We sell servo amplifiers to builders of packaging and assembly machines. We need an AC servo motor to go with them, made for us under contract. It drives horizontal axes, so it need not hold a load when the power is off. Our customers replace worn motors on machines already in service. The mounting, the shaft and both cables must therefore fit what is there.

The motor bolts to a 90 mm square face by a pilot 80 h7 and four M6 screws on a 100 mm circle. Its shaft is 16 h6 and ends 40 mm ahead of that face, with a keyway for a 5 mm key to ISO 773 and an M5 end hole. The power cable has a six-pin M23 plug that comes from the shaft side. The encoder cable has a small ten-pin push-pull plug and carries a backup battery.

The maker is a motor works with its own press and machine shops. Its coil winders are needle winders with a needle 1.3 mm wide, and there is no money for another kind. Tools are written off over four years.

| Need | Target or limit |
|---|---|
| Output | 0.45 kW; 2.86 N m at 1500 rpm, 8.92 N m peak, 3000 rpm top speed |
| Amplifier | 400 V, 1.9 A continuous, 5.5 A peak |
| Shaft load | 490 N across at the tip, 98 N along |
| Bearing life at that load, 1500 rpm | 20,000 h |
| Length behind the mounting face | 160 mm at most |
| Height above the shaft's axis | 105 mm at most |
| Mass | 3.7 kg at most |
| Surroundings | 40 °C; IP67 except at the shaft opening |
| Position | absolute, turns counted with mains off, error within 60 arcsec |
| Volume | 20,000 a year |
| Making cost | €120 |

# The design

**Nine newton metres from 5.5 amperes**

The peak torque decides the motor's size. The 90 mm square leaves room for a stator of about 80 mm inside a frame. With a rotor 53 mm across and a stack 45 mm long, 2.86 N m needs a shear in the air gap of 2.86 / (2π x 0.0265² x 0.045) = 14 kPa, and 8.92 N m needs 45 kPa. The first is reasonable without a fan, and the second for short bursts with strong magnets.

A winding spread over many slots would run smoothly, but its coil ends cross each other. I reckon it would add 10 mm at each end, which makes the body 161 mm against a limit of 160, and puts more copper where it gives no torque. So I put one coil on each of twelve teeth and use ten poles. At 1500 rpm that is 125 Hz, which 0.5 mm sheet stands well.

Separate teeth could be wound fuller, but they need a different winder. I keep the stator a closed ring and leave the needle its way: 1.9 mm between the lined tooth tips and 1.6 mm between neighbouring coils. What remains takes 96 turns of 0.45 mm wire. Four coils in series give 384 turns a phase. With 0.92 T in the gap, the flux of a pole is 2 x 0.92 x 0.0535 x 0.045 / 10 = 0.44 mWb, so the torque is 1.5 x 5 x 0.93 x 384 x 0.00044 x 1.41 = 1.7 N m/A. At 1.9 A that is 3.2 N m. At 5.5 A, with hot magnets and some saturation, I expect 9.0 N m, a margin of only one per cent. The 0.92 T is already a hot figure: N42SH keeps about 1.18 T at 100 °C, which gives 1.18 x 3.25 / (3.25 + 1.05 x 0.8) = 0.94 T over a magnet's middle. But iron and bearings take about 0.08 N m, which uses the margin up. At 3000 rpm the winding makes 1.7 / 1.73 x 314 = about 310 V between lines, which a 400 V amplifier can overcome.

Twelve slots and ten poles cog every 6 degrees. I split the magnets into two rows 3 degrees apart, which cancels most of it. The rotor sheet is drawn 1.5 degrees off centre, and the rear half of the sheets is turned over, so one die serves both rows. The twenty magnets are bonded to flat beds and wrapped in a glass-fibre band 0.3 mm thick, which leaves 0.5 mm of air.

**Getting the heat out**

A phase has about 7.7 ohm when hot, so the copper gives off 3 x 1.9² x 7.7 = 83 W. Iron and bearings add an estimated 13 W. It must all leave through the frame and the flange, so the stack is shrunk straight into aluminium and the winding is cast in heat-conducting epoxy. I estimate 100 °C at the frame, 120 °C in the winding and 90 °C in the air round the encoder. Plain PET, good for 130 °C, would leave the winding only 10 K in hand, so the slot liners and separators are a class F laminate of PET film and fleece, good for 155 °C.

Aluminium grows away from steel, so the fit has to survive the heat. The stack is 0.09 to 0.215 mm tight on 80 mm. A rise of 80 K takes 80 x 80 x 11.5e-6 = 0.074 mm of that, so even the loosest pair still grips. Four short keys in the frame's bore clock the stack and stop it. The stator sheets have matching notches. The middle 60 sheets are turned by one tooth, so they meet the keys' ends. A second die for stop sheets would be money against the €120.

A front bracket and frame in one casting would save a joint. But 1 degree of draft over 73 mm leaves 1.3 mm a side to turn away at the deep end, and that opens pores where the wall has to seal. So the frame is 6063-T6, extruded, sawn and bored. The brackets, encoder plate and cover are die-cast A380, which 80,000 motors pay for. The castings get draft, cored holes and stock only where a cutting tool follows. They are painted outside and left bare at the joints, which carry the earth.

**Holding the shaft, and the disc behind it**

The bearing centres are 83 mm apart, and the load at the tip acts 54 mm ahead of the front one. That one carries 490 x 137 / 83 = 809 N, the rear one 319 N. A 6004 in front, rated about 9.4 kN, would last some 17,000 h, which is too short. A 6204 with 12.8 kN gives (12,800 / 809)³ = 3,960 million turns, or 44,000 h. The rear 6202 also takes 98 N of thrust and 100 N from a wave washer. That makes an equivalent load of about 515 N and 36,000 h.

One bearing must be clamped and the other left to slide. If the front one were clamped, 104 mm of shaft and housing would grow apart before the encoder disc as the motor warms by 60 K: 104 x 60 x 11.5e-6 = 0.07 mm. From the rear one it is 21 mm and 0.015 mm. The disc's optical gap settles it. A plate with three screws clamps the rear outer ring, a circlip holds the shaft to the inner one, and the front bearing floats against the wave washer.

The shaft is C45, turned and ground. Its weakest sections are the 15.6 mm relief groove behind the output end, where 490 N x 30 mm gives 39 MPa, and the 18 mm collar at the front bearing, where 490 N x 46 mm gives the same. Even trebled for the sharp corner, that is well below what C45 bears in rotation.

The code disc is glass, on a steel hub keyed to the shaft. It is centred by its own code while the shaft turns in its own bearings, then bonded. An error of 0.003 mm there is 46 arcsec, and the encoder is mapped on the bench afterwards. A small magnet on the hub lets the battery-fed circuit count turns. The encoder plate closes the encoder off from the rear bearing but for 1 mm round the hub.

**Leads and seals**

A ring-shaped board behind the coils joins them in star. Three leads run from a keyed plug on it up into the M23 connector, with a slack turn so that the connector can swivel. The earth lead has its own screw in the rear bracket. Seven thin leads join the encoder connector to its board, with a loop that lets the cover come away far enough to unplug them. Their plug and socket are gold-plated types for 125 °C, because an 85 °C pair would be over its rating in air of 90 °C. O-rings close the four housing joints and both connector bases. Bearings, connectors, magnets, screws and seals are bought.

**Order of building**

The stator is wound, tested and cast, then dropped into the frame at 180 °C. The rear bearing and its clamp plate go into the open rear bracket, and the rotor is pressed in with its inner ring backed from behind. A jig guides this unit into the stator against the magnets' pull. The front bracket follows, then encoder plate, hub, disc, board, cover and warning label, and last the power connector. For service, the encoder comes out from behind without disturbing the rotor.

**Check against the brief**

- Rated torque at 1.9 A: 3.2 N m worked out, about 3.1 at the shaft, against 2.86; heating to be tested.
- Peak torque at 5.5 A: not shown, 9.0 N m expected against 8.92, before iron and bearings take some 0.08. The hot, saturated field must be worked out before release, and the stack lengthened if it falls short; to be tested.
- 3000 rpm on 400 V: met without load, with about 310 V from the winding; the torque left there is to be tested.
- Shaft load: met, 3 x 39 = 117 MPa at the weakest section against some 250 for C45 in rotation.
- Bearing life: 36,000 h by fatigue against 20,000. Grease near 100 °C may end it sooner; a grease must be chosen and its life worked out at that heat, then tested.
- Length behind the face: met, 141 mm against 160.
- Height above the axis: met, 92.2 mm against 105 at the power connector's top.
- Mass: met, 3.3 kg against 3.7.
- Mounting and shaft: met, drawn to the given sizes. Plugs: of the given types; pin order and encoder protocol must be asked of the buyer.
- 40 °C room and IP67: to be tested, once the power connector's maker confirms a seal at its swivel and hood, which the model lacks.
- Position: 46 arcsec from centring before mapping; the whole error and the turn count without mains are to be tested.
- Volume: not shown. Dies and moulds suit it, but the hours for winding and disc centring must be worked out.
- Cost: not costed; every piece and step must be priced before release. The single stator die, the flipped rotor sheet, the extruded frame and the existing winders serve it.

Some weak spots stay open. The winding has no temperature sensor, so the amplifier must guard against overload; the buyer must confirm that it does. The frame is too hot to touch at full load, so it carries a hot-surface warning on its side, and the manual must call for a guard on the machine wherever a hand can reach it. The shaft opening has a seat for a lip seal but no seal. The 125 °C rating of the encoder's plug pair must be confirmed before ordering. The model still lacks a confirmed rating for that pair.

design.py (build123d, millimetres) builds the pieces and their assembly, and ends with product, the parts list, where each made piece names the folder of its shop programs. Its other words: bodies: what moves as one, the first standing still; joins: how the copies of a body hold; joints: a tree, each at 0 in the pose drawn; flexible: thin and springy; cables: drawn only; order: each copy with the way it comes from, and how far; show: about six seconds of the product at work; stands: false if it is held, hung or bolted down; mounted: what a wall, door or bench holds; in_place: wound, tied or threaded where it sits; carries: the load of its use; yearly: how many are made in a year; spec: the ratings, loads, sizes and flows of such a product; drives: what moves each axis; tolerances: datums, sizes and fits that matter, by piece. Part 1 of 3:

FILE: design.py
"""AC servo motor, 400 V, 0.45 kW, 2.86 N m at 1500 rpm: 12 slots, 10 poles, absolute encoder, no brake.

Housings and shaft are built about Z, with Z = 0 at the flange's face, the shaft's end toward +Z and the connectors toward +Y.
"""

from functools import cache
from math import asin, cos, degrees, hypot, radians, sin, sqrt, tan

from build123d import *


# ---- The five sections: where each one ends
FRAME_FRONT = -29.5
FRAME_REAR = -73
BRACKET_REAR = -103
PLATE_REAR = -112
COVER_REAR = -141

# ---- Die casting and machining
STOCK = 0.5  # on machined faces
DRAFT = 1  # outside
CORE_DRAFT = 3
ROOT_R = 0.6  # in cast corners
LEAD_IN = 0.3
NOSE_R = 0.4  # in turned corners
PLAY = 0.03  # comes off the encoder's registers
M2_5, M3, M4, M5 = 2.5, 3, 4, 5
PITCH = {M2_5: 0.45, M3: 0.5, M4: 0.7, M5: 0.8}
CLEAR = {M2_5: 2.9, M3: 3.4, M4: 4.5}
TAP_RUN_OUT = 3  # pitches of drilled hole under a blind thread

# ---- Mounting face: IEC 60072 flange FF100, pilot 80 h7, four M6 screws
FLANGE, FLANGE_T, FLANGE_CORNERS = 90, 10, 120
PILOT_D, PILOT_H, PILOT_BORE = 80, 5, 70
MOUNT_CIRCLE, MOUNT_D = 100, 6.6
BOSS_D, BOSS_TOP = 48, 4
SEAL_SEAT_D, SEAL_SEAT_FLOOR = 35, -3  # takes a lip seal 18 x 35 x 7, which this version goes without
POCKET_RIBS, POCKET_RIB_T, POCKET_RIB_TOP = 12, 1.8, 2
POCKET_FLOOR = -2

# ---- Ribs along the body: two on each side, measured from the side's middle
RIB_INNER, RIB_OUTER = 19.7, 27.9
TIE = (23.8, 40.6)  # the M4 screws of both brackets
TIE_THREAD, TIE_PIN_D = 12, 4.2
LIGHTENING, LIGHTENING_D = (-23.8, 39.6), 5.6  # cored into each plain rib of the brackets
FRAME_D, FRAME_FLATS = 89, 88.8
GROOVE_D, GROOVE_PITCH = 1.8, 3.2
LABEL_SIDE, LABEL_T, LABEL_CORNER = 25, 0.2, 1.5  # the hot-surface warning, a triangle between the ribs

# ---- Front bracket
FRONT_D, FRONT_FLATS = 89.7, 89.8  # at the flange
FRONT_RIB = (19.2, 28.4)
FRONT_BAND_END = -13.3
NOTCH_W, NOTCH_FLOOR = 8.8, -5.4
RELIEF_FLOOR, RELIEF_TO = 42.6, -26.5  # room for the mounting screws' heads and washers
FRONT_WEB = -5
FRONT_HUB_D, FRONT_HUB_END, FRONT_SEAT_FLOOR = 53, -21.5, -5.5
SHAFT_HOLE_D = 24
INNER_RIBS, INNER_RIB_T, INNER_RIB_END = 8, 3, -15

# ---- Joints between the sections
SPIGOT_D, SPIGOT_BORE, SPIGOT_L = 84, 81, 2.5  # brackets in the frame
FRONT_SWELL, REAR_SWELL = 0.05, 0.08  # the stack opens the frame's registers so much; the spigots are as much larger, which leaves a transition fit H7/js6
REGISTER_D, REGISTER_L, REGISTER_DEPTH = 72, 2, 2.8  # bracket in plate, plate in cover
CORD, GLAND_DEPTH, GLAND_W = 1, 0.8, 1.4  # O-rings, squeezed by a fifth
FRAME_RING = (81, 1.5)  # centred by the counterbore

# ---- Rear bracket
REAR_PARTING = -76
REAR_D, REAR_FLATS = 89.4, 89.6  # at the parting
REAR_END_D, REAR_END_FLATS = 82.6, 88.4
LUG = (13.2, 28)  # for the cover's screws, at the parting
LUG_END = (13.7, 27.5)
REAR_LIGHTENING_END = -92.5
TIE_LUG_W, TIE_LUG_END = 8.4, -96.6
REAR_BAND_SIDE, REAR_BAND_END = 17.2, -77.7
POWER_PAD, POWER_PAD_TOP, POWER_AT = 28, 51, -89
POWER_SCREWS, POWER_HOLE_D, POWER_THREAD = 20, 19, 8.5
REAR_WEB, REAR_LEDGE, REAR_ROOM_D, LEDGE_D = -102, -100, 78.8, 66
REAR_HUB_D, REAR_HOLE_D, REAR_RIBS, REAR_RIB_END = 41, 28, 6, -96.5
RETAINER_CIRCLE, RETAINER_ANGLES, RETAINER_BOSS_D, RETAINER_THREAD = 43, (90, 210, 330), 7.4, 10
EARTH_R, EARTH_ANGLE, EARTH_BOSS_D, EARTH_TOP = 31, 150, 8.5, -96  # left bare, tapped through

# ---- Encoder plate and cover
COVER_SCREW = (-23.8, 40)
PLATE_SCREW = (-17.8, 39.6)  # sunk under the cover's lugs
LUG_HOLLOW, LUG_HOLLOW_D = (-23.6, 35.4), 3.2  # cored from behind
DOWEL_D, DOWEL_L, DOWEL_HOLE_D = 3, 10, 3.2  # ISO 2338, in one of the hollows: the plate goes on one way only
LUG_THREAD, SINK_D, SINK_DEPTH = 7.5, 6, 3.3
PLATE_WEB, PLATE_LEDGE, PLATE_HOLE_D = -111, -109, 16
PLATE_BOSS_D, PLATE_BOSS_END, PLATE_RECESS = 7, -106.5, 1.6
COVER_FLANGE_END, COVER_WALL = -117, 2.5
CUP_D, CUP_END_D, CUP_EDGE = 76.6, 74, 2.5
SIGNAL_PAD, SIGNAL_PAD_TOP, SIGNAL_AT = 25, 46.5, -124.9
SIGNAL_SCREWS, SIGNAL_HOLE_D, SIGNAL_THREAD = 19.4, 14, 5.2

# ---- Shaft: 16 h6 with a keyway for a key 5 x 5 to ISO 773, and an M5 end hole
SHAFT_D, SHAFT_END, SHAFT_CHAMFER = 16, 40, 0.8
KEY_W, KEY_DEPTH, KEY_FROM, KEY_ANGLE = 5, 3, 16.5, 198
COLLAR_D, COLLAR_END = 18, 10
END_THREAD = 12
FRONT_BEARING, FRONT_BEARING_AT = (20, 47, 14), -21  # 6204
REAR_BEARING, REAR_BEARING_AT = (15, 35, 11), -102.5  # 6202
BEARING_GRIP, GRIND_RELIEF = 0.005, 0.2  # the middle of k5; the bearings have clearance C3
SHOULDER_D, CORE_SEAT_D, NECK_D = 27, 23, 19.2
CORE_KEY_W, CORE_KEY_DEPTH = 4, 1.8
CLIP_GROOVE_D, CLIP_GROOVE_W, CLIP_T = 14.3, 1.1, 1  # DIN 471
STUB_D, STUB_PLAY, STUB_FROM, STUB_END, STUB_THREAD = 8, 0.008, -106.5, -114, 10.5  # g5 in the hub's H6
HUB_KEY_W, HUB_KEY_L, HUB_KEY_DEPTH, HUB_KEY_FROM = 2, 6, 1.2, -107.5  # DIN 6885: clocks the code disc to the magnets
RETAINER_D, RETAINER_BORE, RETAINER_T, RETAINER_NIP = 52, 29, 3, 0.3  # drawn onto the bearing with 0.6 N m a screw
WAVE_D, WAVE_BORE, WAVE_T, WAVES = 46, 37, 0.5, 3

# ---- Stator: 96 turns on each tooth and four coils in series give 1.7 N m/A, 9.0 N m at 5.5 A with hot magnets, and about 310 V at 3000 rpm
SHEET, SHEETS = 0.5, 90
STATOR_D, STATOR_BORE, SHRINK = 80, 54, 0.1
FRAME_SEAT_BAND, STACK_BAND = [-0.03, 0], [-0.01, 0.085]  # the punched rim grows as its die wears; the stack is 0.09 to 0.215 tight, and grips up to 120 C
STATOR_KEYS, STATOR_KEY_W, STATOR_KEY_R, STATOR_KEY_PLAY = 4, 4, 39, 0.1  # left standing in the frame's bore
KEY_RELIEF_R, KEY_CUTTER, UNDERCUT_W = 40.3, 3, 1.5  # between and behind the keys
END_SHEETS = 15  # their notches take the keys; the sheets between are turned by one tooth, and stop on the keys
TEETH, TOOTH_W, SHOE_W, SHOE_BACK, SLOT_BACK = 12, 6.5, 11.8, 28.1, 36
SHOE_CORNER, SLOT_CORNER, SLOT_BEND = 0.3, 0.6, 8
PEG_R, PEG_D, PEG_HOLE_D, PEG_L = 37.4, 1.5, 1.8, 2.4
SADDLE_H, SADDLE_EDGE, INSULATOR_PLAY, MOULD_DRAFT = 3.5, 1, 0.05, 0.6
CHEEK_T, CHEEK_H, WALL_H, FRONT_WALL_D, REAR_WALL_D = 1, 7, 9, 76.8, 78.4
FILM, FILM_GAP, FILM_PROUD, FILM_LIP = 0.25, 0.02, 2.5, 26.8  # the lips fold round the shoes' tips and end at this height
LANE, WIRE_D = 1.6, 0.45  # the winder's needle, 1.3 wide, has 2.6 between cheeks, 1.9 between lips, the lane between coils; grade 2 wire fills 63% of a coil
SEPARATOR_W, SEPARATOR_L, SEPARATOR_T, SEPARATOR_R, SEPARATOR_CORNER = 7.6, 65, 0.5, 32.7, 1  # in the lane, longer than the coils
TERMINAL_R, TERMINAL_ANGLE, TERMINAL_D, TERMINAL_L, TERMINAL_DEPTH = 37.6, 6, 1, 8, 3  # two pins a coil, in the rear insulator's wall
TERMINAL_BARB, TERMINAL_HOLE_D, WRAP_H = 1.08, 1.3, 1.5
WIRING_D, WIRING_BORE, BOARD_T, POST_D, POST_TOP = 78, 56, 1.6, 2.4, 11.5  # the board stands on posts, clear of the coils
HEADER, HEADER_Y, HEADER_FEET, HEADER_WALL, HEADER_DEPTH = (13.8, 10.2, 6), 28, 1.5, 0.9, 7  # the power leads' socket, under the connector
HEADER_PINS, HEADER_PIN_Y, HEADER_PIN_D, HEADER_HOLE_D, HEADER_TAIL = {"W": -4.2, "V": 0, "U": 4.2}, 29.3, 0.8, 1, 1
HEADER_KEY_W, POWER_PLUG_TOP, CRIMP_D, SLACK_R, SLACK_TOP = 3, 47, 2.2, 5.5, 17
RESIN_FRONT, RESIN_REAR = (77.4, 10), (78.6, 15.1)  # across and high at its ends
RESIN_DRAFT, RESIN_FLARE = 0.15, 0.6

# ---- Rotor, 3.2 kg cm2: the rear half of the sheets is turned over, which staggers the two rows of magnets against cogging
POLES, STAGGER = 10, 3
CORE_D, CORE_FLATS, GLUE = 49, 45.8, 0.05
MAGNET_L, MAGNET_W, MAGNET_T, MAGNET_EDGE = 22, 12.6, 3.25, 2.4  # each row lies against its balance ring; the 0.9 between the rows takes up the stack's scatter
BAND_T = 0.3  # leaves an air gap of 0.5
BALANCE_D, BALANCE_T, BALANCE_GRIP, BALANCE_EDGE = 52.5, 6, 0.04, 0.5

# ---- Encoder
HUB_D, HUB_FLANGE_D, HUB_FLANGE_FROM = 14, 29, -115.5
HUB_FLOOR, HUB_SCREW_SEAT = -114.6, -116.6
DISC_D, DISC_BORE, DISC_T, DISC_AT = 36, 18, 1.1, -118.5
DISC_SHIFT = 0.2  # room to centre the disc by its code
COUNT_MAGNET = (15, 7, 2)  # outside, bore, thick
CARRIER_D, CARRIER_BORE, CARRIER_H, CARRIER_PILOT, CARRIER_PLAY = 43, 38.6, 8.3, 1.4, 0.15
CARRIER_R, CARRIER_ANGLES, CARRIER_BOSS_D = 24.5, (35, 145, 270), 7  # uneven, so that it fits one way only
CARRIER_PEG_R, CARRIER_PEG_ANGLES, GATE_LAND = 20.4, (0, 180), 27.8
CARRIER_PEG_HOLE_D, CARRIER_PEG_SLOT = 1.65, 2.3  # a hole and a slot in the board
ENCODER_BOARD_D, SOCKET_AT = 58, (0, 17)
SOCKET, SOCKET_WAYS, SOCKET_PITCH, PLUG_TOP = (9.4, 3.05, 4.3), 7, 1, 7.3  # Samtec Micro Mate
SOCKET_LATCH, SOCKET_WALL, SOCKET_FLOOR = (5, 1.2), 0.7, 1  # the pocket for the plug's latch: wide, proud of the side
PLUG_PLAY, PLUG_WAY_D = 0.05, 0.8
HARNESS_LOOP = (9, -27)  # its middle, from the socket

# ---- Power connector: M23 x 1 angled receptacle, measured from the middle of its pad
BASE, BASE_T, NECK_OD, SWIVEL_D, SWIVEL_TOP, WAY_D = 26, 4.8, 24, 21, 15, 17
ELBOW_W, ELBOW_BOTTOM, ELBOW_TOP, ELBOW_BACK, ELBOW_FRONT = 26, 11, 40.7, -14.6, 24
ELBOW_STATIONS, CHIN = (-7.2, 6, 14.3), 9.3  # where its flats, its blend and its chin begin
NOSE_AT, NOSE_D, NOSE_BORE, NOSE_END = 27, 22, 19.6, 40.8
NOSE_THREAD, NOSE_THREAD_FROM, NOSE_TURNS, NOSE_RING_AT = 23, 29, 6, 26
HOOD_SCREW, HOOD_SEAT = (-5.4, 10.2), 38
HOOD_SEAM_R, HOOD_CREST = 0.25, (7, 2.4, 0.5)  # the bead where the hood's die parts; the wedge on its top: long, wide, high
POWER_PINS, POWER_PIN_R, POWER_PIN_D, POWER_PIN_TAIL = 6, 5.5, 2, 15
POWER_INSERT = (18, 27)  # from, to
POWER_RING = (20, 1.5)
SWIVEL_WIRE, SWIVEL_RING_AT = 1, 12.8  # a spring ring keeps the housing on the flange and lets it turn

# ---- Encoder connector: ten-pin push-pull receptacle, measured from the middle of its pad
SIGNAL_PLATE, SIGNAL_PLATE_T = 24.4, 2.7
BARREL_D, BARREL_BORE, BARREL_TOP, BARREL_FOOT = 10.8, 8.4, 15.7, (12, 4.6)
SIGNAL_PINS = [(x, y) for y, row in ((-1.8, (-1.8, 0, 1.8)), (0, (-2.7, -0.9, 0.9, 2.7)), (1.8, (-1.8, 0, 1.8))) for x in row]
SIGNAL_PIN_D, SIGNAL_PIN_TAIL, SIGNAL_INSERT, SIGNAL_RING = 0.8, -5, (-2, 7), (16, 1)

# ---- Worked out from the above
AXIS_HEIGHT = FLANGE / 2
FRAME_GLAND = GLAND_DEPTH * FRAME_RING[1]
RIB_CORNER_R = round(hypot(FLANGE / 2, RIB_OUTER)) + 1
STACK = SHEET * SHEETS
STACK_FRONT = (FRAME_FRONT + FRAME_REAR + STACK) / 2
STACK_REAR = STACK_FRONT - STACK
CORE_SEAT_FROM, CORE_SEAT_TO = STACK_FRONT + BALANCE_T, STACK_REAR - BALANCE_T
ROTOR_D = CORE_FLATS + 2 * (GLUE + MAGNET_T)
REAR_BEARING_FRONT = REAR_BEARING_AT + REAR_BEARING[2]
REAR_HUB_END = REAR_BEARING_FRONT - RETAINER_NIP
REAR_FACE, PLATE_FACE = BRACKET_REAR - REGISTER_L, PLATE_REAR - REGISTER_L
STACK_STOP = STACK_FRONT - END_SHEETS * SHEET
WIRING_AT = STACK_REAR - POST_TOP
ENCODER_BOARD_AT = PLATE_FACE - CARRIER_H
HUB_END = DISC_AT - DISC_T


def polar(r, angle):
    return r * cos(radians(angle)), r * sin(radians(angle))


def turn(point, angle):
    c, s = polar(1, angle)
    return point[0] * c - point[1] * s, point[0] * s + point[1] * c


def four(point):
    """A place on the top side, and its like on the three others."""
    return [turn(point, 90 * k) for k in range(4)]


def square(pitch):
    return four((pitch / 2, pitch / 2))


MOUNT_HOLES = four(polar(MOUNT_CIRCLE / 2, 45))
RETAINER_HOLES = [polar(RETAINER_CIRCLE / 2, a) for a in RETAINER_ANGLES]
CARRIER_HOLES = [polar(CARRIER_R, a) for a in CARRIER_ANGLES]
CARRIER_PEGS = [polar(CARRIER_PEG_R, a) for a in CARRIER_PEG_ANGLES]
EARTH = polar(EARTH_R, EARTH_ANGLE)
DOWEL, *BRACKET_HOLLOWS = four(LUG_HOLLOW)
TOOTH_ANGLES = [k * 360 / TEETH for k in range(TEETH)]
POWER_PLANE = Plane((0, POWER_PAD_TOP, POWER_AT), x_dir=(0, 0, 1), z_dir=(0, 1, 0))
SIGNAL_PLANE = Plane((0, SIGNAL_PAD_TOP, SIGNAL_AT), x_dir=(0, 0, 1), z_dir=(0, 1, 0))


# ---------------------------------------------------------------- Sketches and features that several pieces share

def level(z):
    return Plane.XY.offset(z)


def outline(points, plane=Plane.XY):
    """A polygon; a third number rounds that corner."""
    area = sum(a[0] * b[1] - a[1] * b[0] for a, b in zip(points, [*points[1:], points[0]]))
    with BuildSketch(plane) as sketch:
        Polygon(*[p[:2] for p in (points if area > 0 else points[::-1])], align=None)
        for x, y, radius in (p for p in points if len(p) == 3):
            fillet(sketch.vertices().sort_by_distance((x, y, 0))[0], radius)
    return sketch.sketch


def profile(points):
    """The half section (radius, z) of a round body."""
    return outline(points, Plane.XZ)


def ribbed(z, d, flats, ribs, edge, root):
    """A disc with ribs (from, to) on each of its four sides, rounded at their edges and roots."""
    with BuildSketch(level(z)) as sketch:
        Circle(d / 2)
        with PolarLocations(0, 4):
            for a, b in ribs:
                with Locations(((a + b) / 2, flats / 2)):
                    Rectangle(abs(b - a), flats / 4, align=(Align.CENTER, Align.MAX))
        fillet([v for v in sketch.vertices() if hypot(v.X, v.Y) > d / 2 + 0.1], edge)
        fillet([v for v in sketch.vertices() if abs(hypot(v.X, v.Y) - d / 2) < 0.01 and abs(v.X * v.Y) > 1], root)
    return sketch.sketch


def both(inner, outer):
    return [(inner, outer), (-outer, -inner)]


def lugged(z):
    """The section of encoder plate and cover flange, which carry the rear bracket's taper on."""
    less = (BRACKET_REAR - z) * tan(radians(DRAFT))
    return ribbed(z, REAR_END_D - 2 * less, REAR_END_FLATS - 2 * less, [(less - LUG_END[1], -LUG_END[0] - less)], 1.2, 2.5)


def radial_ribs(z, count, thick, inner, outer, start=0):
    with BuildSketch(level(z)) as sketch:
        with PolarLocations((inner + outer) / 2, count, start):
            Rectangle(outer - inner, thick)
    return sketch.sketch


def bays(z, count, rib, inner, outer, floor, draft=4.5):
    """The rounded hollows between radial ribs, from the ribs' tops at z to the floor."""
    with BuildPart() as part:
        with BuildSketch(level(z)) as sketch:
            Circle(outer)
            Circle(inner, mode=Mode.SUBTRACT)
            add(radial_ribs(0, count, rib, inner - 1, outer + 1), mode=Mode.SUBTRACT)
            fillet(sketch.vertices(), 2)
        extrude(amount=floor - z, taper=draft)
        fillet(part.edges().filter_by_position(Axis.Z, floor - 0.01, floor + 0.01), 1.2)
    return part.part


def circles(plane, places, d):
    with BuildSketch(plane) as sketch:
        with Locations(*places):
            Circle(d / 2)
    return sketch.sketch


def cored(z, places, d, depth, draft=1.7):
    """What tapered pins of the die leave open, from z over depth."""
    with BuildPart() as part:
        extrude(circles(level(z), places, d), amount=depth, taper=draft)
    return part.part


def drill_depth(size, thread):
    return thread + TAP_RUN_OUT * PITCH[size]


def tapped_hole(size, thread):
    """A blind tapped hole from z = 0 downward, with the drill's point."""
    core, depth = (size - PITCH[size]) / 2, drill_depth(size, thread)
    with BuildPart() as hole:
        revolve(profile([(0, 0), (size / 2, 0), (size / 2, -thread), (core, -thread), (core, -depth), (0, -depth - core * tan(radians(20)))]), Axis.Z)
    return hole.part


def ring(outer, bore, height):
    with BuildPart() as part:
        with BuildSketch():
            Circle(outer / 2)
            Circle(bore / 2, mode=Mode.SUBTRACT)
        extrude(amount=height)
    return part.part


def spigot(d, face, end, play=PLAY):
    """From the end of a spigot over its lead-in to the face that it stands on."""
    r, way = (d - play) / 2, 1 if end > face else -1
    return [(r - LEAD_IN, end), (r, end - way * LEAD_IN), (r, face, NOSE_R)]


def register(face):
    """From a section's front face over the O-ring's step to the end of its register."""
    r, step = REGISTER_D / 2, face - GLAND_DEPTH
    return [(r + GLAND_W, face), (r + GLAND_W, step, NOSE_R), (r + 0.2, step), (r, step - LEAD_IN), (r, face - REGISTER_DEPTH, NOSE_R)]


def turned_off(path, to):
    """What the lathe takes off between a path and the height to."""
    return profile([*path, (path[-1][0], to), (path[0][0], to)])


# ---------------------------------------------------------------- Front bracket

FRONT_FACE_PATH = [(PILOT_D / 2 - 0.5, PILOT_H), (PILOT_D / 2, PILOT_H - 0.5), (PILOT_D / 2, 0, NOSE_R), (FLANGE_CORNERS / 2 + 1, 0)]
SEAL_SEAT_PATH = [(SEAL_SEAT_D / 2 + 0.6, BOSS_TOP), (SEAL_SEAT_D / 2, BOSS_TOP - 1), (SEAL_SEAT_D / 2, SEAL_SEAT_FLOOR, NOSE_R), (SHAFT_HOLE_D / 2 - 1, SEAL_SEAT_FLOOR)]
FRONT_JOINT_PATH = [(SPIGOT_BORE / 2 - 1, FRAME_FRONT - SPIGOT_L), *spigot(SPIGOT_D + FRONT_SWELL, FRAME_FRONT, FRAME_FRONT - SPIGOT_L, play=0), (RIB_CORNER_R, FRAME_FRONT)]
FRONT_SEAT_PATH = [(FRONT_BEARING[1] / 2 + 0.5, FRONT_HUB_END), (FRONT_BEARING[1] / 2, FRONT_HUB_END + 0.8), (FRONT_BEARING[1] / 2, FRONT_SEAT_FLOOR, NOSE_R), (SHAFT_HOLE_D / 2 - 1, FRONT_SEAT_FLOOR)]


def relief(angle):
    """The hollow in one corner channel of the front bracket, from the flange's back on; a slide of the die forms it."""
    floor = RELIEF_FLOOR - FRONT_RIB[1] * sqrt(2) + 0.2
    with BuildPart() as part:
        loft([outline([(-FLANGE_T, -half), (-FLANGE_T, half), (end, half, 1), (end, -half, 1)], Plane((*polar(r, angle), 0), x_dir=(0, 0, 1), z_dir=(*polar(1, angle), 0)))
              for r, half, end in ((RELIEF_FLOOR, floor, RELIEF_TO + 0.3), (RELIEF_FLOOR + 2.4, floor + 2.2, RELIEF_TO))])
    return part.part


@cache
def front_bracket_casting():
    end = FRAME_FRONT - SPIGOT_L - STOCK
    with BuildPart() as part:
        with BuildSketch(level(-FLANGE_T)) as flange:
            Rectangle(FLANGE, FLANGE)
            Rectangle(FLANGE_CORNERS, FLANGE_CORNERS, rotation=45, mode=Mode.INTERSECT)
            fillet(flange.vertices(), 1.5)
        extrude(amount=FLANGE_T + STOCK, taper=DRAFT)
        extrude(ribbed(-FLANGE_T, FRONT_D, FRONT_FLATS, both(*FRONT_RIB), 0.9, 0.6), amount=FRAME_FRONT - STOCK + FLANGE_T, taper=DRAFT)
        with BuildSketch(level(-FLANGE_T)):
            with PolarLocations(0, 2, angular_range=180):
                Rectangle(2 * TIE[0], FRONT_FLATS)
        extrude(amount=FRONT_BAND_END + FLANGE_T, taper=DRAFT)
        # Pilot and spigot
        revolve(profile([(0, PILOT_H), (PILOT_D / 2 + 0.35, PILOT_H), (PILOT_D / 2 + 0.6, 0), (SPIGOT_D / 2 + 0.6, FRAME_FRONT), (SPIGOT_D / 2 + 0.4, end), (0, end)]), Axis.Z)
        fillet(part.edges(Select.NEW), ROOT_R)
        # Ring pocket, boss and seal seat
        revolve(profile([
            (0, PILOT_H), (PILOT_BORE / 2, PILOT_H), (PILOT_BORE / 2 - 0.2, POCKET_RIB_TOP), (BOSS_D / 2, POCKET_RIB_TOP), (BOSS_D / 2 - 0.15, BOSS_TOP, 0.6),
            (SEAL_SEAT_D / 2 - 0.3, BOSS_TOP), (SEAL_SEAT_D / 2 - 0.75, SEAL_SEAT_FLOOR + STOCK, 0.8), (SHAFT_HOLE_D / 2 + 0.25, SEAL_SEAT_FLOOR + STOCK),
            (SHAFT_HOLE_D / 2, FRONT_SEAT_FLOOR - STOCK), (0, FRONT_SEAT_FLOOR - STOCK)]), Axis.Z, mode=Mode.SUBTRACT)
        add(bays(POCKET_RIB_TOP, POCKET_RIBS, POCKET_RIB_T, BOSS_D / 2, PILOT_BORE / 2 - 0.2, POCKET_FLOOR), mode=Mode.SUBTRACT)
        # Room for the coils' ends, and the ribbed hub of the bearing
        revolve(profile([
            (0, end), (SPIGOT_BORE / 2, end), (SPIGOT_BORE / 2 - 0.6, INNER_RIB_END), (FRONT_HUB_D / 2 + 0.35, INNER_RIB_END), (FRONT_HUB_D / 2, FRONT_HUB_END, 0.8),
            (FRONT_BEARING[1] / 2 - 0.25, FRONT_HUB_END), (FRONT_BEARING[1] / 2 - 0.9, FRONT_SEAT_FLOOR - STOCK, 0.8), (0, FRONT_SEAT_FLOOR - STOCK)]), Axis.Z, mode=Mode.SUBTRACT)
        add(bays(INNER_RIB_END, INNER_RIBS, INNER_RIB_T - 1, FRONT_HUB_D / 2 + 0.35, SPIGOT_BORE / 2 - 0.6, FRONT_WEB, CORE_DRAFT), mode=Mode.SUBTRACT)
        # Notches for the screws' heads, cored mounting holes, corner reliefs
        with BuildSketch(level(NOTCH_FLOOR)):
            with PolarLocations(0, 4):
                with Locations((TIE[0], TIE[1] + NOTCH_W / 2)):
                    SlotCenterToCenter(NOTCH_W, NOTCH_W, rotation=90)
        extrude(amount=STOCK - NOTCH_FLOOR, taper=-CORE_DRAFT, mode=Mode.SUBTRACT)
        add(cored(STOCK, MOUNT_HOLES, MOUNT_D - 0.4, -FLANGE_T - STOCK, CORE_DRAFT), mode=Mode.SUBTRACT)
        add(cored(FRAME_FRONT - STOCK, four(TIE), TIE_PIN_D, NOTCH_FLOOR - FRAME_FRONT + STOCK), mode=Mode.SUBTRACT)
        add(cored(FRAME_FRONT - STOCK, four(LIGHTENING), LIGHTENING_D, FRONT_WEB - FRAME_FRONT + 1.5, 2), mode=Mode.SUBTRACT)
        add([relief(45 + 90 * k) for k in range(4)], mode=Mode.SUBTRACT)
    return part.part


def make_front_bracket():
    with BuildPart() as part:
        add(front_bracket_casting())
        for path, to in ((FRONT_FACE_PATH, PILOT_H + 1), (SEAL_SEAT_PATH, PILOT_H + 1), (FRONT_JOINT_PATH, FRAME_REAR), (FRONT_SEAT_PATH, FRAME_REAR)):
            revolve(turned_off(path, to), Axis.Z, mode=Mode.SUBTRACT)
        with Locations(*MOUNT_HOLES):
            Hole(MOUNT_D / 2, FLANGE_T)
        with Locations(*four(TIE)):
            Hole(CLEAR[M4] / 2)
    return part.part


# ---------------------------------------------------------------- Frame

def frame_mouth(face, way, bore, lead):
    """From an end face of the frame through its counterbore into the bore"""
    r, floor = SPIGOT_D / 2, face + way * (SPIGOT_L + FRAME_GLAND)
    return [(r + LEAD_IN, face), (r, face + way * LEAD_IN), (r, floor, NOSE_R), (bore + LEAD_IN, floor), (bore, floor + way * lead)]


FRAME_KEYS_PATH = [*frame_mouth(FRAME_FRONT, -1, STATOR_KEY_R, LEAD_IN), (STATOR_KEY_R, STACK_STOP)]
FRAME_SEAT_PATH = [*frame_mouth(FRAME_REAR, 1, STATOR_D / 2, 0.8), (STATOR_D / 2, STACK_STOP - UNDERCUT_W)]
KEY_PATH_R = KEY_RELIEF_R - KEY_CUTTER / 2
KEY_PATH_START = degrees(asin((STATOR_KEY_W + KEY_CUTTER) / 2 / KEY_PATH_R))
KEY_PATHS = [(360 / STATOR_KEYS * k + KEY_PATH_START, 360 / STATOR_KEYS * (k + 1) - KEY_PATH_START) for k in range(STATOR_KEYS)]


def between_keys(z, play=0.0):
    """The arcs that lie between the frame's keys."""
    with BuildSketch(level(z)) as sketch:
        for start, end in KEY_PATHS:
            SlotArc(Edge.make_circle(KEY_PATH_R, start_angle=start, end_angle=end), KEY_CUTTER - 2 * play)
    return sketch.sketch


def frame_section(z=0):
    with BuildSketch(level(z)) as sketch:
        add(ribbed(0, FRAME_D, FRAME_FLATS, both(RIB_INNER, RIB_OUTER), 0.5, 0.8))
        with PolarLocations(0, 4):
            with Locations((TIE[0], FRAME_FLATS / 2), (-TIE[0], FRAME_FLATS / 2)):
                with GridLocations(GROOVE_PITCH, 0, 2, 1):
                    Circle(GROOVE_D / 2, mode=Mode.SUBTRACT)
        fillet([v for v in sketch.vertices() if abs(max(abs(v.X), abs(v.Y)) - FRAME_FLATS / 2) < 0.01 and RIB_INNER + 1 < min(abs(v.X), abs(v.Y)) < RIB_OUTER - 1], 0.4)
    return sketch.sketch


def make_frame():
    with BuildPart() as part:
        extrude(frame_section(FRAME_REAR), amount=FRAME_FRONT - FRAME_REAR)
        undercut = [(KEY_RELIEF_R, STACK_STOP), (KEY_RELIEF_R, STACK_STOP - UNDERCUT_W)]
        revolve(profile([(0, FRAME_FRONT), *FRAME_KEYS_PATH, *undercut, *FRAME_SEAT_PATH[::-1], (0, FRAME_REAR)]), Axis.Z, mode=Mode.SUBTRACT)
        extrude(between_keys(STACK_STOP), amount=FRAME_FRONT - STACK_STOP, mode=Mode.SUBTRACT)
        with Locations(*[Pos(x, y, z) * Rot(flip, 0, 0) for x, y in four(TIE) for z, flip in ((FRAME_FRONT, 0), (FRAME_REAR, 180))]):
            add(tapped_hole(M4, TIE_THREAD), mode=Mode.SUBTRACT)
    return part.part


def make_warning_label():  # bent round the frame's side at -X, its tip toward the connectors; z = 0 at its middle
    with BuildPart() as part:
        with Locations((0, 0, -LABEL_SIDE)):
            add(ring(FRAME_D + 2 * LABEL_T, FRAME_D, 2 * LABEL_SIDE))
        extrude(outline([(*polar(LABEL_SIDE / sqrt(3), a), LABEL_CORNER) for a in (0, 120, 240)], Plane.YZ), amount=-FRAME_D, mode=Mode.INTERSECT)
    return part.part


# ---------------------------------------------------------------- Rear bracket

REAR_JOINT_PATH = [(SPIGOT_BORE / 2 - 2, FRAME_REAR + SPIGOT_L), *spigot(SPIGOT_D + REAR_SWELL, FRAME_REAR, FRAME_REAR + SPIGOT_L, play=0), (RIB_CORNER_R, FRAME_REAR)]
REAR_SEAT_PATH = [
    (RETAINER_CIRCLE / 2 + RETAINER_BOSS_D / 2 + 0.5, REAR_HUB_END), (REAR_BEARING[1] / 2 + 0.5, REAR_HUB_END), (REAR_BEARING[1] / 2, REAR_HUB_END - 0.8),
    (REAR_BEARING[1] / 2, REAR_BEARING_AT, NOSE_R), (REAR_HOLE_D / 2 - 1, REAR_BEARING_AT)]
REAR_FACE_PATH = [(REAR_HOLE_D / 2 - 1, REAR_FACE), *spigot(REGISTER_D, BRACKET_REAR, REAR_FACE), (RIB_CORNER_R, BRACKET_REAR)]
REAR_WALL = [(SPIGOT_BORE / 2, FRAME_REAR + SPIGOT_L + STOCK), (REAR_ROOM_D / 2, REAR_LEDGE, 1.5), (LEDGE_D / 2, REAR_LEDGE, 0.8), (LEDGE_D / 2 - 0.3, REAR_WEB, 0.8)]


def pad(width, top, front, rear):
    """A connector's pad, with the draft of the die on its sides and stock on its top."""
    less = (front - rear) * tan(radians(DRAFT))
    with BuildPart() as part:
        with BuildSketch(level(front)):
            with Locations((0, top + 0.3 + less)):
                Rectangle(width + less, top / 2, align=(Align.CENTER, Align.MAX))
        extrude(amount=rear - front, taper=DRAFT)
        fillet(part.edges().group_by(Axis.Z)[0].sort_by(Axis.Y)[1:3], 1.5)
    return part.part


def way_through(plane, d):
    """The cored way for the leads under a connector."""
    with BuildPart() as part:
        extrude(circles(plane.offset(1.5), [(0, 0)], d), amount=-18, taper=CORE_DRAFT)
    return part.part


@cache
def rear_bracket_casting():
    front, end = FRAME_REAR + SPIGOT_L + STOCK, REAR_FACE - STOCK
    tie_lug = (TIE[0] - TIE_LUG_W / 2, TIE[0] + TIE_LUG_W / 2)
    with BuildPart() as part:
        loft([ribbed(REAR_PARTING, REAR_D, REAR_FLATS, [(-LUG[1], -LUG[0])], 0.7, 1), lugged(BRACKET_REAR - STOCK)], ruled=True)
        with BuildSketch(level(REAR_PARTING)) as lugs:
            with PolarLocations(0, 4):
                with Locations((TIE[0], REAR_FLATS / 2)):
                    RectangleRounded(TIE_LUG_W, REAR_FLATS / 5, 0.9, align=(Align.CENTER, Align.MAX))
        extrude(amount=TIE_LUG_END - REAR_PARTING, taper=0.8)
        with BuildSketch(level(REAR_PARTING)):
            with PolarLocations(0, 4):
                with Locations((REAR_BAND_SIDE, REAR_FLATS / 2)):
                    Rectangle(REAR_BAND_SIDE + LUG[0] + 2, 8, align=(Align.MAX, Align.MAX))
        extrude(amount=REAR_BAND_END - REAR_PARTING, taper=CORE_DRAFT)
        add(pad(POWER_PAD, POWER_PAD_TOP, REAR_PARTING, POWER_AT - POWER_PAD / 2 + 0.3))
        # The band ahead of the parting
        extrude(part.faces().sort_by(Axis.Z)[-1], amount=FRAME_REAR + STOCK - REAR_PARTING)
        with Locations((0, REAR_FLATS / 2, POWER_AT + POWER_PAD / 2)):
            Box(POWER_PAD + 2, 10, 10, align=(Align.CENTER, Align.MIN, Align.MIN), mode=Mode.SUBTRACT)
        revolve(profile([(0, front), (SPIGOT_D / 2 + 0.4, front), (SPIGOT_D / 2 + 0.6, FRAME_REAR), (REGISTER_D / 2 + 0.6, BRACKET_REAR), (REGISTER_D / 2 + 0.4, end), (0, end)]), Axis.Z)
        fillet(part.edges(Select.NEW), ROOT_R)
        # Room for the coils' ends, the bearing's hub, its ribs and bosses
        hub = REAR_HUB_END + STOCK
        revolve(profile([(0, front), *REAR_WALL, (REAR_HUB_D / 2 + 0.6, REAR_WEB, 1.5), (REAR_HUB_D / 2, hub), (0, hub)]), Axis.Z, mode=Mode.SUBTRACT)
        extrude(radial_ribs(REAR_WEB - 0.5, REAR_RIBS, INNER_RIB_T, REAR_HUB_D / 2 - 1.5, REAR_ROOM_D / 2 + 1.5), amount=REAR_RIB_END - REAR_WEB + 0.5, taper=4)
        fillet(part.edges(Select.NEW), ROOT_R)
        extrude(circles(level(REAR_WEB - 0.5), RETAINER_HOLES, RETAINER_BOSS_D + 1), amount=hub - REAR_WEB + 0.5, taper=CORE_DRAFT)
        extrude(circles(level(REAR_WEB - 0.5), [EARTH], EARTH_BOSS_D + 1), amount=EARTH_TOP - REAR_WEB + 0.5, taper=CORE_DRAFT)
        revolve(profile([
            (0, hub), (REAR_BEARING[1] / 2 - 0.25, hub), (REAR_BEARING[1] / 2 - 0.85, REAR_BEARING_AT + STOCK, 0.8),
            (REAR_HOLE_D / 2 + 0.25, REAR_BEARING_AT + STOCK), (REAR_HOLE_D / 2, end), (0, end)]), Axis.Z, mode=Mode.SUBTRACT)
        add(cored(FRAME_REAR + STOCK, four(TIE), TIE_PIN_D, TIE_LUG_END - FRAME_REAR - STOCK), mode=Mode.SUBTRACT)
        add(cored(FRAME_REAR + STOCK, four(LIGHTENING), LIGHTENING_D, REAR_LIGHTENING_END - FRAME_REAR - STOCK, 2), mode=Mode.SUBTRACT)
        for places, d in ((BRACKET_HOLLOWS, LUG_HOLLOW_D), ([DOWEL], DOWEL_D - 0.4)):
            add(cored(BRACKET_REAR - STOCK, places, d, 3 * LUG_HOLLOW_D), mode=Mode.SUBTRACT)
        add(way_through(POWER_PLANE, POWER_HOLE_D), mode=Mode.SUBTRACT)
    return part.part


def make_rear_bracket():
    with BuildPart() as part:
        add(rear_bracket_casting())
        for path, to in ((REAR_JOINT_PATH, FRAME_FRONT), (REAR_SEAT_PATH, FRAME_FRONT), (REAR_FACE_PATH, COVER_REAR)):
            revolve(turned_off(path, to), Axis.Z, mode=Mode.SUBTRACT)
        with Locations(POWER_PLANE):
            Box(POWER_PAD + 2, POWER_PAD + 2, 3, align=(Align.CENTER, Align.CENTER, Align.MIN), mode=Mode.SUBTRACT)
            with Locations(*square(POWER_SCREWS)):
                add(tapped_hole(M3, POWER_THREAD), mode=Mode.SUBTRACT)
        with Locations(*four(TIE)):
            Hole(CLEAR[M4] / 2, -COVER_REAR)
        with Locations(*[(x, y, REAR_HUB_END) for x, y in RETAINER_HOLES]):
            add(tapped_hole(M3, RETAINER_THREAD), mode=Mode.SUBTRACT)
        with Locations(Pos(*DOWEL, BRACKET_REAR) * Rot(180, 0, 0)):
            CounterBoreHole(DOWEL_D / 2 - 0.1, DOWEL_D / 2, DOWEL_L / 2, DOWEL_L / 2 + 1)
        with Locations(*[Pos(x, y, BRACKET_REAR) * Rot(180, 0, 0) for x, y in four(COVER_SCREW) + four(PLATE_SCREW)]):
            add(tapped_hole(M3, LUG_THREAD), mode=Mode.SUBTRACT)
        with Locations((*EARTH, EARTH_TOP)):
            Hole(M4 / 2, EARTH_TOP - REAR_FACE)
    return part.part


# ---------------------------------------------------------------- Encoder plate and cover

PLATE_JOINT_PATH = [(RIB_CORNER_R, BRACKET_REAR), *register(BRACKET_REAR), (REGISTER_D / 2 - 2, BRACKET_REAR - REGISTER_DEPTH)]
PLATE_FACE_PATH = [(CARRIER_D / 2, PLATE_FACE), *spigot(REGISTER_D, PLATE_REAR, PLATE_FACE), (RIB_CORNER_R, PLATE_REAR)]
RECESS_FLOOR = PLATE_FACE + PLATE_RECESS
CAST_RECESS_FLOOR = RECESS_FLOOR - 0.4
PLATE_RECESS_PATH = [(CARRIER_D / 2 + LEAD_IN, PLATE_FACE), (CARRIER_D / 2, PLATE_FACE + LEAD_IN), (CARRIER_D / 2, RECESS_FLOOR, NOSE_R), (PLATE_HOLE_D / 2, RECESS_FLOOR), (PLATE_HOLE_D / 2, PLATE_WEB + 1)]
COVER_JOINT_PATH = [(RIB_CORNER_R, PLATE_REAR), *register(PLATE_REAR), (REGISTER_D / 2 - 2, PLATE_REAR - REGISTER_DEPTH)]


@cache
def encoder_plate_casting():
    front, end = BRACKET_REAR + STOCK, PLATE_FACE - STOCK
    with BuildPart() as part:
        extrude(lugged(front), amount=PLATE_REAR - STOCK - front, taper=DRAFT)
        revolve(profile([(0, PLATE_REAR), (REGISTER_D / 2 + 0.6, PLATE_REAR), (REGISTER_D / 2 + 0.4, end), (CARRIER_D / 2 - 0.4, end), (CARRIER_D / 2 - 0.6, CAST_RECESS_FLOOR), (0, CAST_RECESS_FLOOR)]), Axis.Z)
        fillet(part.edges(Select.NEW), ROOT_R)
        # Hollow, with bosses for the carrier's screws
        revolve(profile([
            (0, front), (REGISTER_D / 2 - 0.35, front), (REGISTER_D / 2 - 0.9, PLATE_LEDGE, 0.8), (LEDGE_D / 2, PLATE_LEDGE, 0.8), (LEDGE_D / 2 - 0.3, PLATE_WEB, 0.8),
            (PLATE_HOLE_D / 2 - 0.4, PLATE_WEB), (PLATE_HOLE_D / 2 - 0.7, end), (0, end)]), Axis.Z, mode=Mode.SUBTRACT)
        extrude(circles(level(PLATE_WEB), CARRIER_HOLES, PLATE_BOSS_D + 0.6), amount=PLATE_BOSS_END - PLATE_WEB, taper=4.5)
        add(cored(PLATE_REAR - STOCK, four(COVER_SCREW) + four(PLATE_SCREW) + four(LUG_HOLLOW), LUG_HOLLOW_D, front - PLATE_REAR + STOCK), mode=Mode.SUBTRACT)
        add(cored(PLATE_REAR - STOCK, four(PLATE_SCREW), SINK_D - 0.4, SINK_DEPTH, 5), mode=Mode.SUBTRACT)
    return part.part


def make_encoder_plate():
    with BuildPart() as part:
        add(encoder_plate_casting())
        revolve(turned_off(PLATE_JOINT_PATH, FRAME_REAR), Axis.Z, mode=Mode.SUBTRACT)
        revolve(turned_off(PLATE_FACE_PATH, COVER_REAR), Axis.Z, mode=Mode.SUBTRACT)
        revolve(turned_off([*PLATE_RECESS_PATH, (0, PLATE_WEB + 1)], COVER_REAR), Axis.Z, mode=Mode.SUBTRACT)
        with Locations(*four(COVER_SCREW)):
            Hole(CLEAR[M3] / 2, -COVER_REAR)
        with Locations(*[Pos(x, y, PLATE_REAR) * Rot(180, 0, 0) for x, y in four(PLATE_SCREW)]):
            CounterBoreHole(CLEAR[M3] / 2, SINK_D / 2, SINK_DEPTH, BRACKET_REAR - PLATE_REAR)
        with Locations(DOWEL):
            Hole(DOWEL_HOLE_D / 2, -COVER_REAR)
        with Locations(*CARRIER_HOLES):
            Hole(M3 / 2, -COVER_REAR)
    return part.part

COVER_WALL_PATH = [(REGISTER_D / 2 - 0.4, PLATE_REAR + STOCK), (CUP_END_D / 2 - COVER_WALL, COVER_REAR + COVER_WALL, 1.5)]


@cache
def encoder_cover_casting():
    front = PLATE_REAR + STOCK
    with BuildPart() as part:
        revolve(profile([(0, front), (CUP_D / 2 + 0.3, front), (CUP_END_D / 2, COVER_REAR, CUP_EDGE), (0, COVER_REAR)]), Axis.Z)
        add(pad(SIGNAL_PAD, SIGNAL_PAD_TOP, front, SIGNAL_AT - SIGNAL_PAD / 2))
        fillet(part.edges().filter_by(lambda e: abs(e.center().X) > 10 and CUP_D / 3 < e.center().Y < CUP_D / 2 and abs(e.center().Z - SIGNAL_AT) < 3), 1.2)
        extrude(lugged(front), amount=COVER_FLANGE_END - front, taper=DRAFT)
        revolve(profile([(0, front), (CUP_D / 2 + 2, front), (CUP_D / 2 + 2, COVER_FLANGE_END), (CUP_D / 2, COVER_FLANGE_END, 0.8), (CUP_D / 2 - 0.5, COVER_FLANGE_END - 3), (0, COVER_FLANGE_END - 3)]), Axis.Z)
        revolve(profile([(0, front), *COVER_WALL_PATH, (0, COVER_REAR + COVER_WALL)]), Axis.Z, mode=Mode.SUBTRACT)
        add(way_through(SIGNAL_PLANE, SIGNAL_HOLE_D), mode=Mode.SUBTRACT)
    return part.part


def make_encoder_cover():
    with BuildPart() as part:
        add(encoder_cover_casting())
        revolve(turned_off(COVER_JOINT_PATH, FRAME_REAR), Axis.Z, mode=Mode.SUBTRACT)
        with Locations(SIGNAL_PLANE):
            Box(SIGNAL_PAD + 4, SIGNAL_PAD + 4, 3, align=(Align.CENTER, Align.CENTER, Align.MIN), mode=Mode.SUBTRACT)
            with Locations(*square(SIGNAL_SCREWS)):
                add(tapped_hole(M2_5, SIGNAL_THREAD), mode=Mode.SUBTRACT)
        with Locations(*four(COVER_SCREW)):
            Hole(CLEAR[M3] / 2, -COVER_REAR)
    return part.part


# ---------------------------------------------------------------- Rotor

FRONT_JOURNAL_D, REAR_JOURNAL_D = FRONT_BEARING[0] + BEARING_GRIP, REAR_BEARING[0] + BEARING_GRIP
STUB_SEAT_D = STUB_D - STUB_PLAY
FRONT_JOURNAL_FROM = FRONT_BEARING_AT + FRONT_BEARING[2] + 1
SHAFT_FRONT_PATH = [
    (SHAFT_D / 2 - SHAFT_CHAMFER, SHAFT_END), (SHAFT_D / 2, SHAFT_END - SHAFT_CHAMFER), (SHAFT_D / 2, COLLAR_END),
    (COLLAR_D / 2 - 0.5, COLLAR_END), (COLLAR_D / 2, COLLAR_END - 1), (COLLAR_D / 2, FRONT_JOURNAL_FROM, NOSE_R),
    (FRONT_JOURNAL_D / 2 - 0.4, FRONT_JOURNAL_FROM), (FRONT_JOURNAL_D / 2, FRONT_JOURNAL_FROM - 0.8), (FRONT_JOURNAL_D / 2, FRONT_BEARING_AT),
    (SHOULDER_D / 2 - LEAD_IN, FRONT_BEARING_AT), (SHOULDER_D / 2, FRONT_BEARING_AT - LEAD_IN)]
SHAFT_REAR_PATH = [
    (STUB_SEAT_D / 2 - 0.5, STUB_END), (STUB_SEAT_D / 2, STUB_END + 0.5), (STUB_SEAT_D / 2, STUB_FROM),
    (REAR_JOURNAL_D / 2 - 0.4, STUB_FROM), (REAR_JOURNAL_D / 2, STUB_FROM + 0.8), (REAR_JOURNAL_D / 2, REAR_BEARING_FRONT),
    (NECK_D / 2 - LEAD_IN, REAR_BEARING_FRONT), (NECK_D / 2, REAR_BEARING_FRONT + LEAD_IN), (NECK_D / 2, CORE_SEAT_TO - 1, NOSE_R),
    (CORE_SEAT_D / 2 - 0.4, CORE_SEAT_TO - 1), (CORE_SEAT_D / 2, CORE_SEAT_TO), (CORE_SEAT_D / 2, CORE_SEAT_FROM),
    (SHOULDER_D / 2 - LEAD_IN, CORE_SEAT_FROM), (SHOULDER_D / 2, CORE_SEAT_FROM + LEAD_IN)]
# Ground seats: diameter, free end, shoulder. Each has a relief groove at its shoulder.
GROUND_SEATS = [
    (SHAFT_D, SHAFT_END, COLLAR_END), (FRONT_JOURNAL_D, FRONT_JOURNAL_FROM, FRONT_BEARING_AT),
    (REAR_JOURNAL_D, STUB_FROM, REAR_BEARING_FRONT), (CORE_SEAT_D, CORE_SEAT_TO - 1, CORE_SEAT_FROM), (STUB_SEAT_D, STUB_END, STUB_FROM)]
SHAFT_GROOVES = [(round(d) - 2 * GRIND_RELIEF, shoulder if end > shoulder else shoulder - CLIP_GROOVE_W) for d, end, shoulder in GROUND_SEATS] + [(CLIP_GROOVE_D, REAR_BEARING_AT - CLIP_GROOVE_W)]
KEYWAYS = [  # wide, floor, closed end, open end
    (KEY_W, SHAFT_D / 2 - KEY_DEPTH, KEY_FROM, SHAFT_END + KEY_W),
    (CORE_KEY_W, CORE_SEAT_D / 2 - CORE_KEY_DEPTH, STACK_FRONT + CORE_KEY_W / 2 + 0.5, CORE_SEAT_TO - 1 - CORE_KEY_W),
    (HUB_KEY_W, STUB_D / 2 - HUB_KEY_DEPTH, HUB_KEY_FROM, STUB_END - HUB_KEY_W)]


def key_outline(width, floor, start, end):
    with BuildSketch(Plane.YZ.offset(floor)) as sketch:
        with Locations((0, (start + end) / 2)):
            SlotOverall(abs(end - start), width, rotation=90)
    return sketch.sketch


def make_shaft():
    with BuildPart() as part:
        revolve(profile([(0, SHAFT_END), *SHAFT_FRONT_PATH, *SHAFT_REAR_PATH[::-1], (0, STUB_END)]), Axis.Z)
        for d, z in SHAFT_GROOVES:
            with Locations((0, 0, z)):
                add(ring(SHOULDER_D, d, CLIP_GROOVE_W), mode=Mode.SUBTRACT)
        for width, floor, start, end in KEYWAYS:
            extrude(key_outline(width, floor, start, end), amount=width, mode=Mode.SUBTRACT)
        with Locations((0, 0, SHAFT_END)):
            add(tapped_hole(M5, END_THREAD), mode=Mode.SUBTRACT)
            Cone(M5 / 2, M5 / 2 + 0.5, 0.5 / tan(radians(30)), align=(Align.CENTER, Align.CENTER, Align.MAX), mode=Mode.SUBTRACT)
        with Locations(Pos(0, 0, STUB_END) * Rot(180, 0, 0)):
            add(tapped_hole(M3, STUB_THREAD), mode=Mode.SUBTRACT)
            Cone(M3 / 2, M3 / 2 + 0.5, 0.5 / tan(radians(30)), align=(Align.CENTER, Align.CENTER, Align.MAX), mode=Mode.SUBTRACT)
    return part.part


def rotor_bore():
    """The rotor sheet's bore, with the tab that lies in the shaft's keyway."""
    with BuildSketch() as sketch:
        Circle(CORE_SEAT_D / 2 + GLUE / 2)
        with Locations((CORE_SEAT_D / 2 - CORE_KEY_DEPTH + 0.2, 0)):
            Rectangle(CORE_KEY_W, CORE_KEY_W - GLUE, align=(Align.MIN, Align.CENTER), mode=Mode.SUBTRACT)
        fillet(sketch.vertices().filter_by(lambda v: abs(v.Y) > 1), 0.3)
    return sketch.sketch


def rotor_rim():
    """The rotor sheet's outline: a flat bed for each magnet, with ridges between."""
    with BuildSketch() as sketch:
        Circle(CORE_D / 2)
        with PolarLocations(CORE_FLATS / 2, POLES, STAGGER / 2):
            RectangleRounded(2 * MAGNET_T, MAGNET_W + 4 * GLUE, 0.25, align=(Align.MIN, Align.CENTER), mode=Mode.SUBTRACT)
    return sketch.sketch


def make_rotor_lamination():
    with BuildPart() as part:
        extrude(rotor_rim(), amount=SHEET)
        extrude(rotor_bore(), amount=SHEET, mode=Mode.SUBTRACT)
    return part.part


def make_magnet():  # thicker in the middle, for a sine-shaped field
    with BuildPart() as part:
        with BuildSketch() as sketch:
            with BuildLine():
                Polyline((MAGNET_EDGE, MAGNET_W / 2), (0, MAGNET_W / 2), (0, -MAGNET_W / 2), (MAGNET_EDGE, -MAGNET_W / 2))
                ThreePointArc((MAGNET_EDGE, -MAGNET_W / 2), (MAGNET_T, 0), (MAGNET_EDGE, MAGNET_W / 2))
            make_face()
            fillet(sketch.vertices(), 0.3)
        extrude(amount=MAGNET_L)
    return part.part


def make_magnet_band():
    return ring(ROTOR_D + 2 * BAND_T, ROTOR_D + 0.02, STACK)


def make_balance_ring(stock=0.0):  # clamps the sheets, and is drilled where the rotor is heavy
    bore = (CORE_SEAT_D - BALANCE_GRIP) / 2
    mouth = [(bore - stock, BALANCE_EDGE), (bore + 0.1, BALANCE_EDGE), (bore + 0.1 + 2 * BALANCE_EDGE, 0)]
    with BuildPart() as part:
        revolve(profile([*mouth, (BALANCE_D / 2, 0), (BALANCE_D / 2, BALANCE_T), *[(r, BALANCE_T - z) for r, z in mouth[::-1]]]), Axis.Z)
    return part.part


def make_bearing_retainer():
    with BuildPart() as part:
        add(ring(RETAINER_D, RETAINER_BORE, RETAINER_T))
        with Locations(*RETAINER_HOLES):
            Hole(CLEAR[M3] / 2)
    return part.part


# ---------------------------------------------------------------- Stator

HALF_PITCH = 180 / TEETH
LINING = FILM + 2 * FILM_GAP
LINER_L = STACK + 2 * FILM_PROUD
PEG_HOLES = [polar(PEG_R, a) for a in TOOTH_ANGLES if a % (360 / STATOR_KEYS)]  # the other teeth have a notch behind them
COIL_TERMINALS = [polar(TERMINAL_R, 90 + side * TERMINAL_ANGLE) for side in (-1, 1)]
TERMINALS = [turn(p, a) for a in TOOTH_ANGLES for p in COIL_TERMINALS]
HEADER_WAYS, HEADER_HOLES = ([(x, y) for x in HEADER_PINS.values()] for y in (0, HEADER_PIN_Y))
# Places in the stator
FLIP = Rot(0, 180, 0)  # what is fitted from behind
FRONT_END, REAR_END = Pos(0, 0, STACK_FRONT), Pos(0, 0, STACK_REAR) * FLIP
ON_POSTS = Pos(0, 0, WIRING_AT) * FLIP
ON_WIRING = ON_POSTS * Pos(0, 0, BOARD_T)
HEADER_PLACES = [ON_WIRING * Pos(*p) for p in HEADER_WAYS]
COIL_PLACES = [Rot(0, 0, a) * Pos(0, 0, STACK_REAR + STACK / 2) for a in TOOTH_ANGLES]
LINER_PLACES = [Rot(0, 0, a + HALF_PITCH) * Pos(0, 0, STACK_REAR - FILM_PROUD) for a in TOOTH_ANGLES]
SEPARATOR_PLACES = [Rot(0, 0, a + HALF_PITCH + 90) * Pos(SEPARATOR_R, SEPARATOR_T / 2, STACK_REAR + STACK / 2) * Rot(90, 0, 0) for a in TOOTH_ANGLES]
TERMINAL_PLACES = [REAR_END * Pos(x, y, WALL_H - TERMINAL_DEPTH) for x, y in TERMINALS]


def slot_wall(inset=0.0, mouth=STATOR_BORE / 2 - 2):
    """The rounded corners of a slot that lies on +Y, from one side of its mouth round to the other, moved into the slot by inset."""
    shoe, tooth = -SHOE_W / 2 - inset, -TOOTH_W / 2 - inset
    corners = [(shoe, mouth), (shoe, SHOE_BACK + inset, SHOE_CORNER + inset), (tooth, SHOE_BACK + inset, SLOT_CORNER - inset), (tooth, SLOT_BACK - inset, SLOT_CORNER - inset)]
    half = [(*turn(p, -HALF_PITCH), *p[2:]) for p in corners]
    return [*half, (0, (SLOT_BACK - inset) / cos(radians(HALF_PITCH)), SLOT_BEND - inset), *[(-p[0], *p[1:]) for p in half[::-1]]]


def slot_backs(z, inset):
    """The twelve-sided figure that the backs of all slots make."""
    with BuildSketch(level(z)) as sketch:
        RegularPolygon(SLOT_BACK - inset, TEETH, major_radius=False, rotation=HALF_PITCH)
        fillet(sketch.vertices(), SLOT_BEND - inset)
    return sketch.sketch


def stator_rim():
    with BuildSketch() as sketch:
        Circle(KEY_PATH_R)
        add(between_keys(0, STATOR_KEY_PLAY))
        Circle((STATOR_D + SHRINK) / 2, mode=Mode.INTERSECT)
        fillet([v for v in sketch.vertices() if abs(hypot(v.X, v.Y) - KEY_PATH_R) < 0.01 and abs(v.X * v.Y) > 1], 0.3)
    return sketch.sketch


def make_stator_lamination():  # a closed ring for the needle winder
    with BuildPart() as part:
        with BuildSketch():
            add(stator_rim())
            Circle(STATOR_BORE / 2, mode=Mode.SUBTRACT)
            with PolarLocations(0, TEETH, HALF_PITCH):
                add(outline(slot_wall()), mode=Mode.SUBTRACT)
            with Locations(*PEG_HOLES):
                Circle(PEG_HOLE_D / 2, mode=Mode.SUBTRACT)
        extrude(amount=SHEET)
    return part.part


def lining(outer, inner):
    """A skin along the slot's wall, between two insets."""
    with BuildPart() as part:
        extrude(outline(slot_wall(outer, FILM_LIP) + slot_wall(inner, FILM_LIP)[::-1]), amount=LINER_L)
    return part.part


def make_slot_liner():
    return lining(FILM_GAP, FILM_GAP + FILM)


def make_phase_separator():
    with BuildPart() as part:
        with BuildSketch():
            RectangleRounded(SEPARATOR_W, SEPARATOR_L, SEPARATOR_CORNER)
        extrude(amount=SEPARATOR_T)
    return part.part


def pegs(z, places, way):
    with BuildPart() as part:
        extrude(circles(level(z), places, PEG_D), amount=way * PEG_L)
        chamfer(part.edges().group_by(Axis.Z)[-1 if way > 0 else 0], LEAD_IN)
    return part.part


def insulator(wall_d):
    """A ring that stands on the stack's end: a saddle and a cheek on each tooth, a wall on the yoke, and pegs that go into the sheets."""
    half = TOOTH_W / 2 - INSULATOR_PLAY
    with BuildPart() as tooth:
        saddle = [(-half, 0), (half, 0), (half - 0.05, SADDLE_H, SADDLE_EDGE), (0.05 - half, SADDLE_H, SADDLE_EDGE)]
        extrude(outline(saddle, Plane.XZ.offset(-SLOT_BACK - 0.5)), amount=SLOT_BACK - SHOE_BACK + 1)
        with BuildSketch():
            with Locations((0, SHOE_BACK - CHEEK_T / 2)):
                RectangleRounded(SHOE_W - 2 * INSULATOR_PLAY, CHEEK_T, SHOE_CORNER)
        extrude(amount=CHEEK_H, taper=MOULD_DRAFT)
    with BuildPart() as part:
        extrude(circles(level(0), [(0, 0)], wall_d), amount=WALL_H, taper=MOULD_DRAFT)
        extrude(slot_backs(0, -INSULATOR_PLAY), amount=WALL_H, taper=-MOULD_DRAFT, mode=Mode.SUBTRACT)
        with PolarLocations(0, TEETH):
            add(tooth.part)
        add(pegs(0, PEG_HOLES, -1))
    return part.part


@cache
def make_tooth_insulator():  # at the stack's front
    return insulator(FRONT_WALL_D)
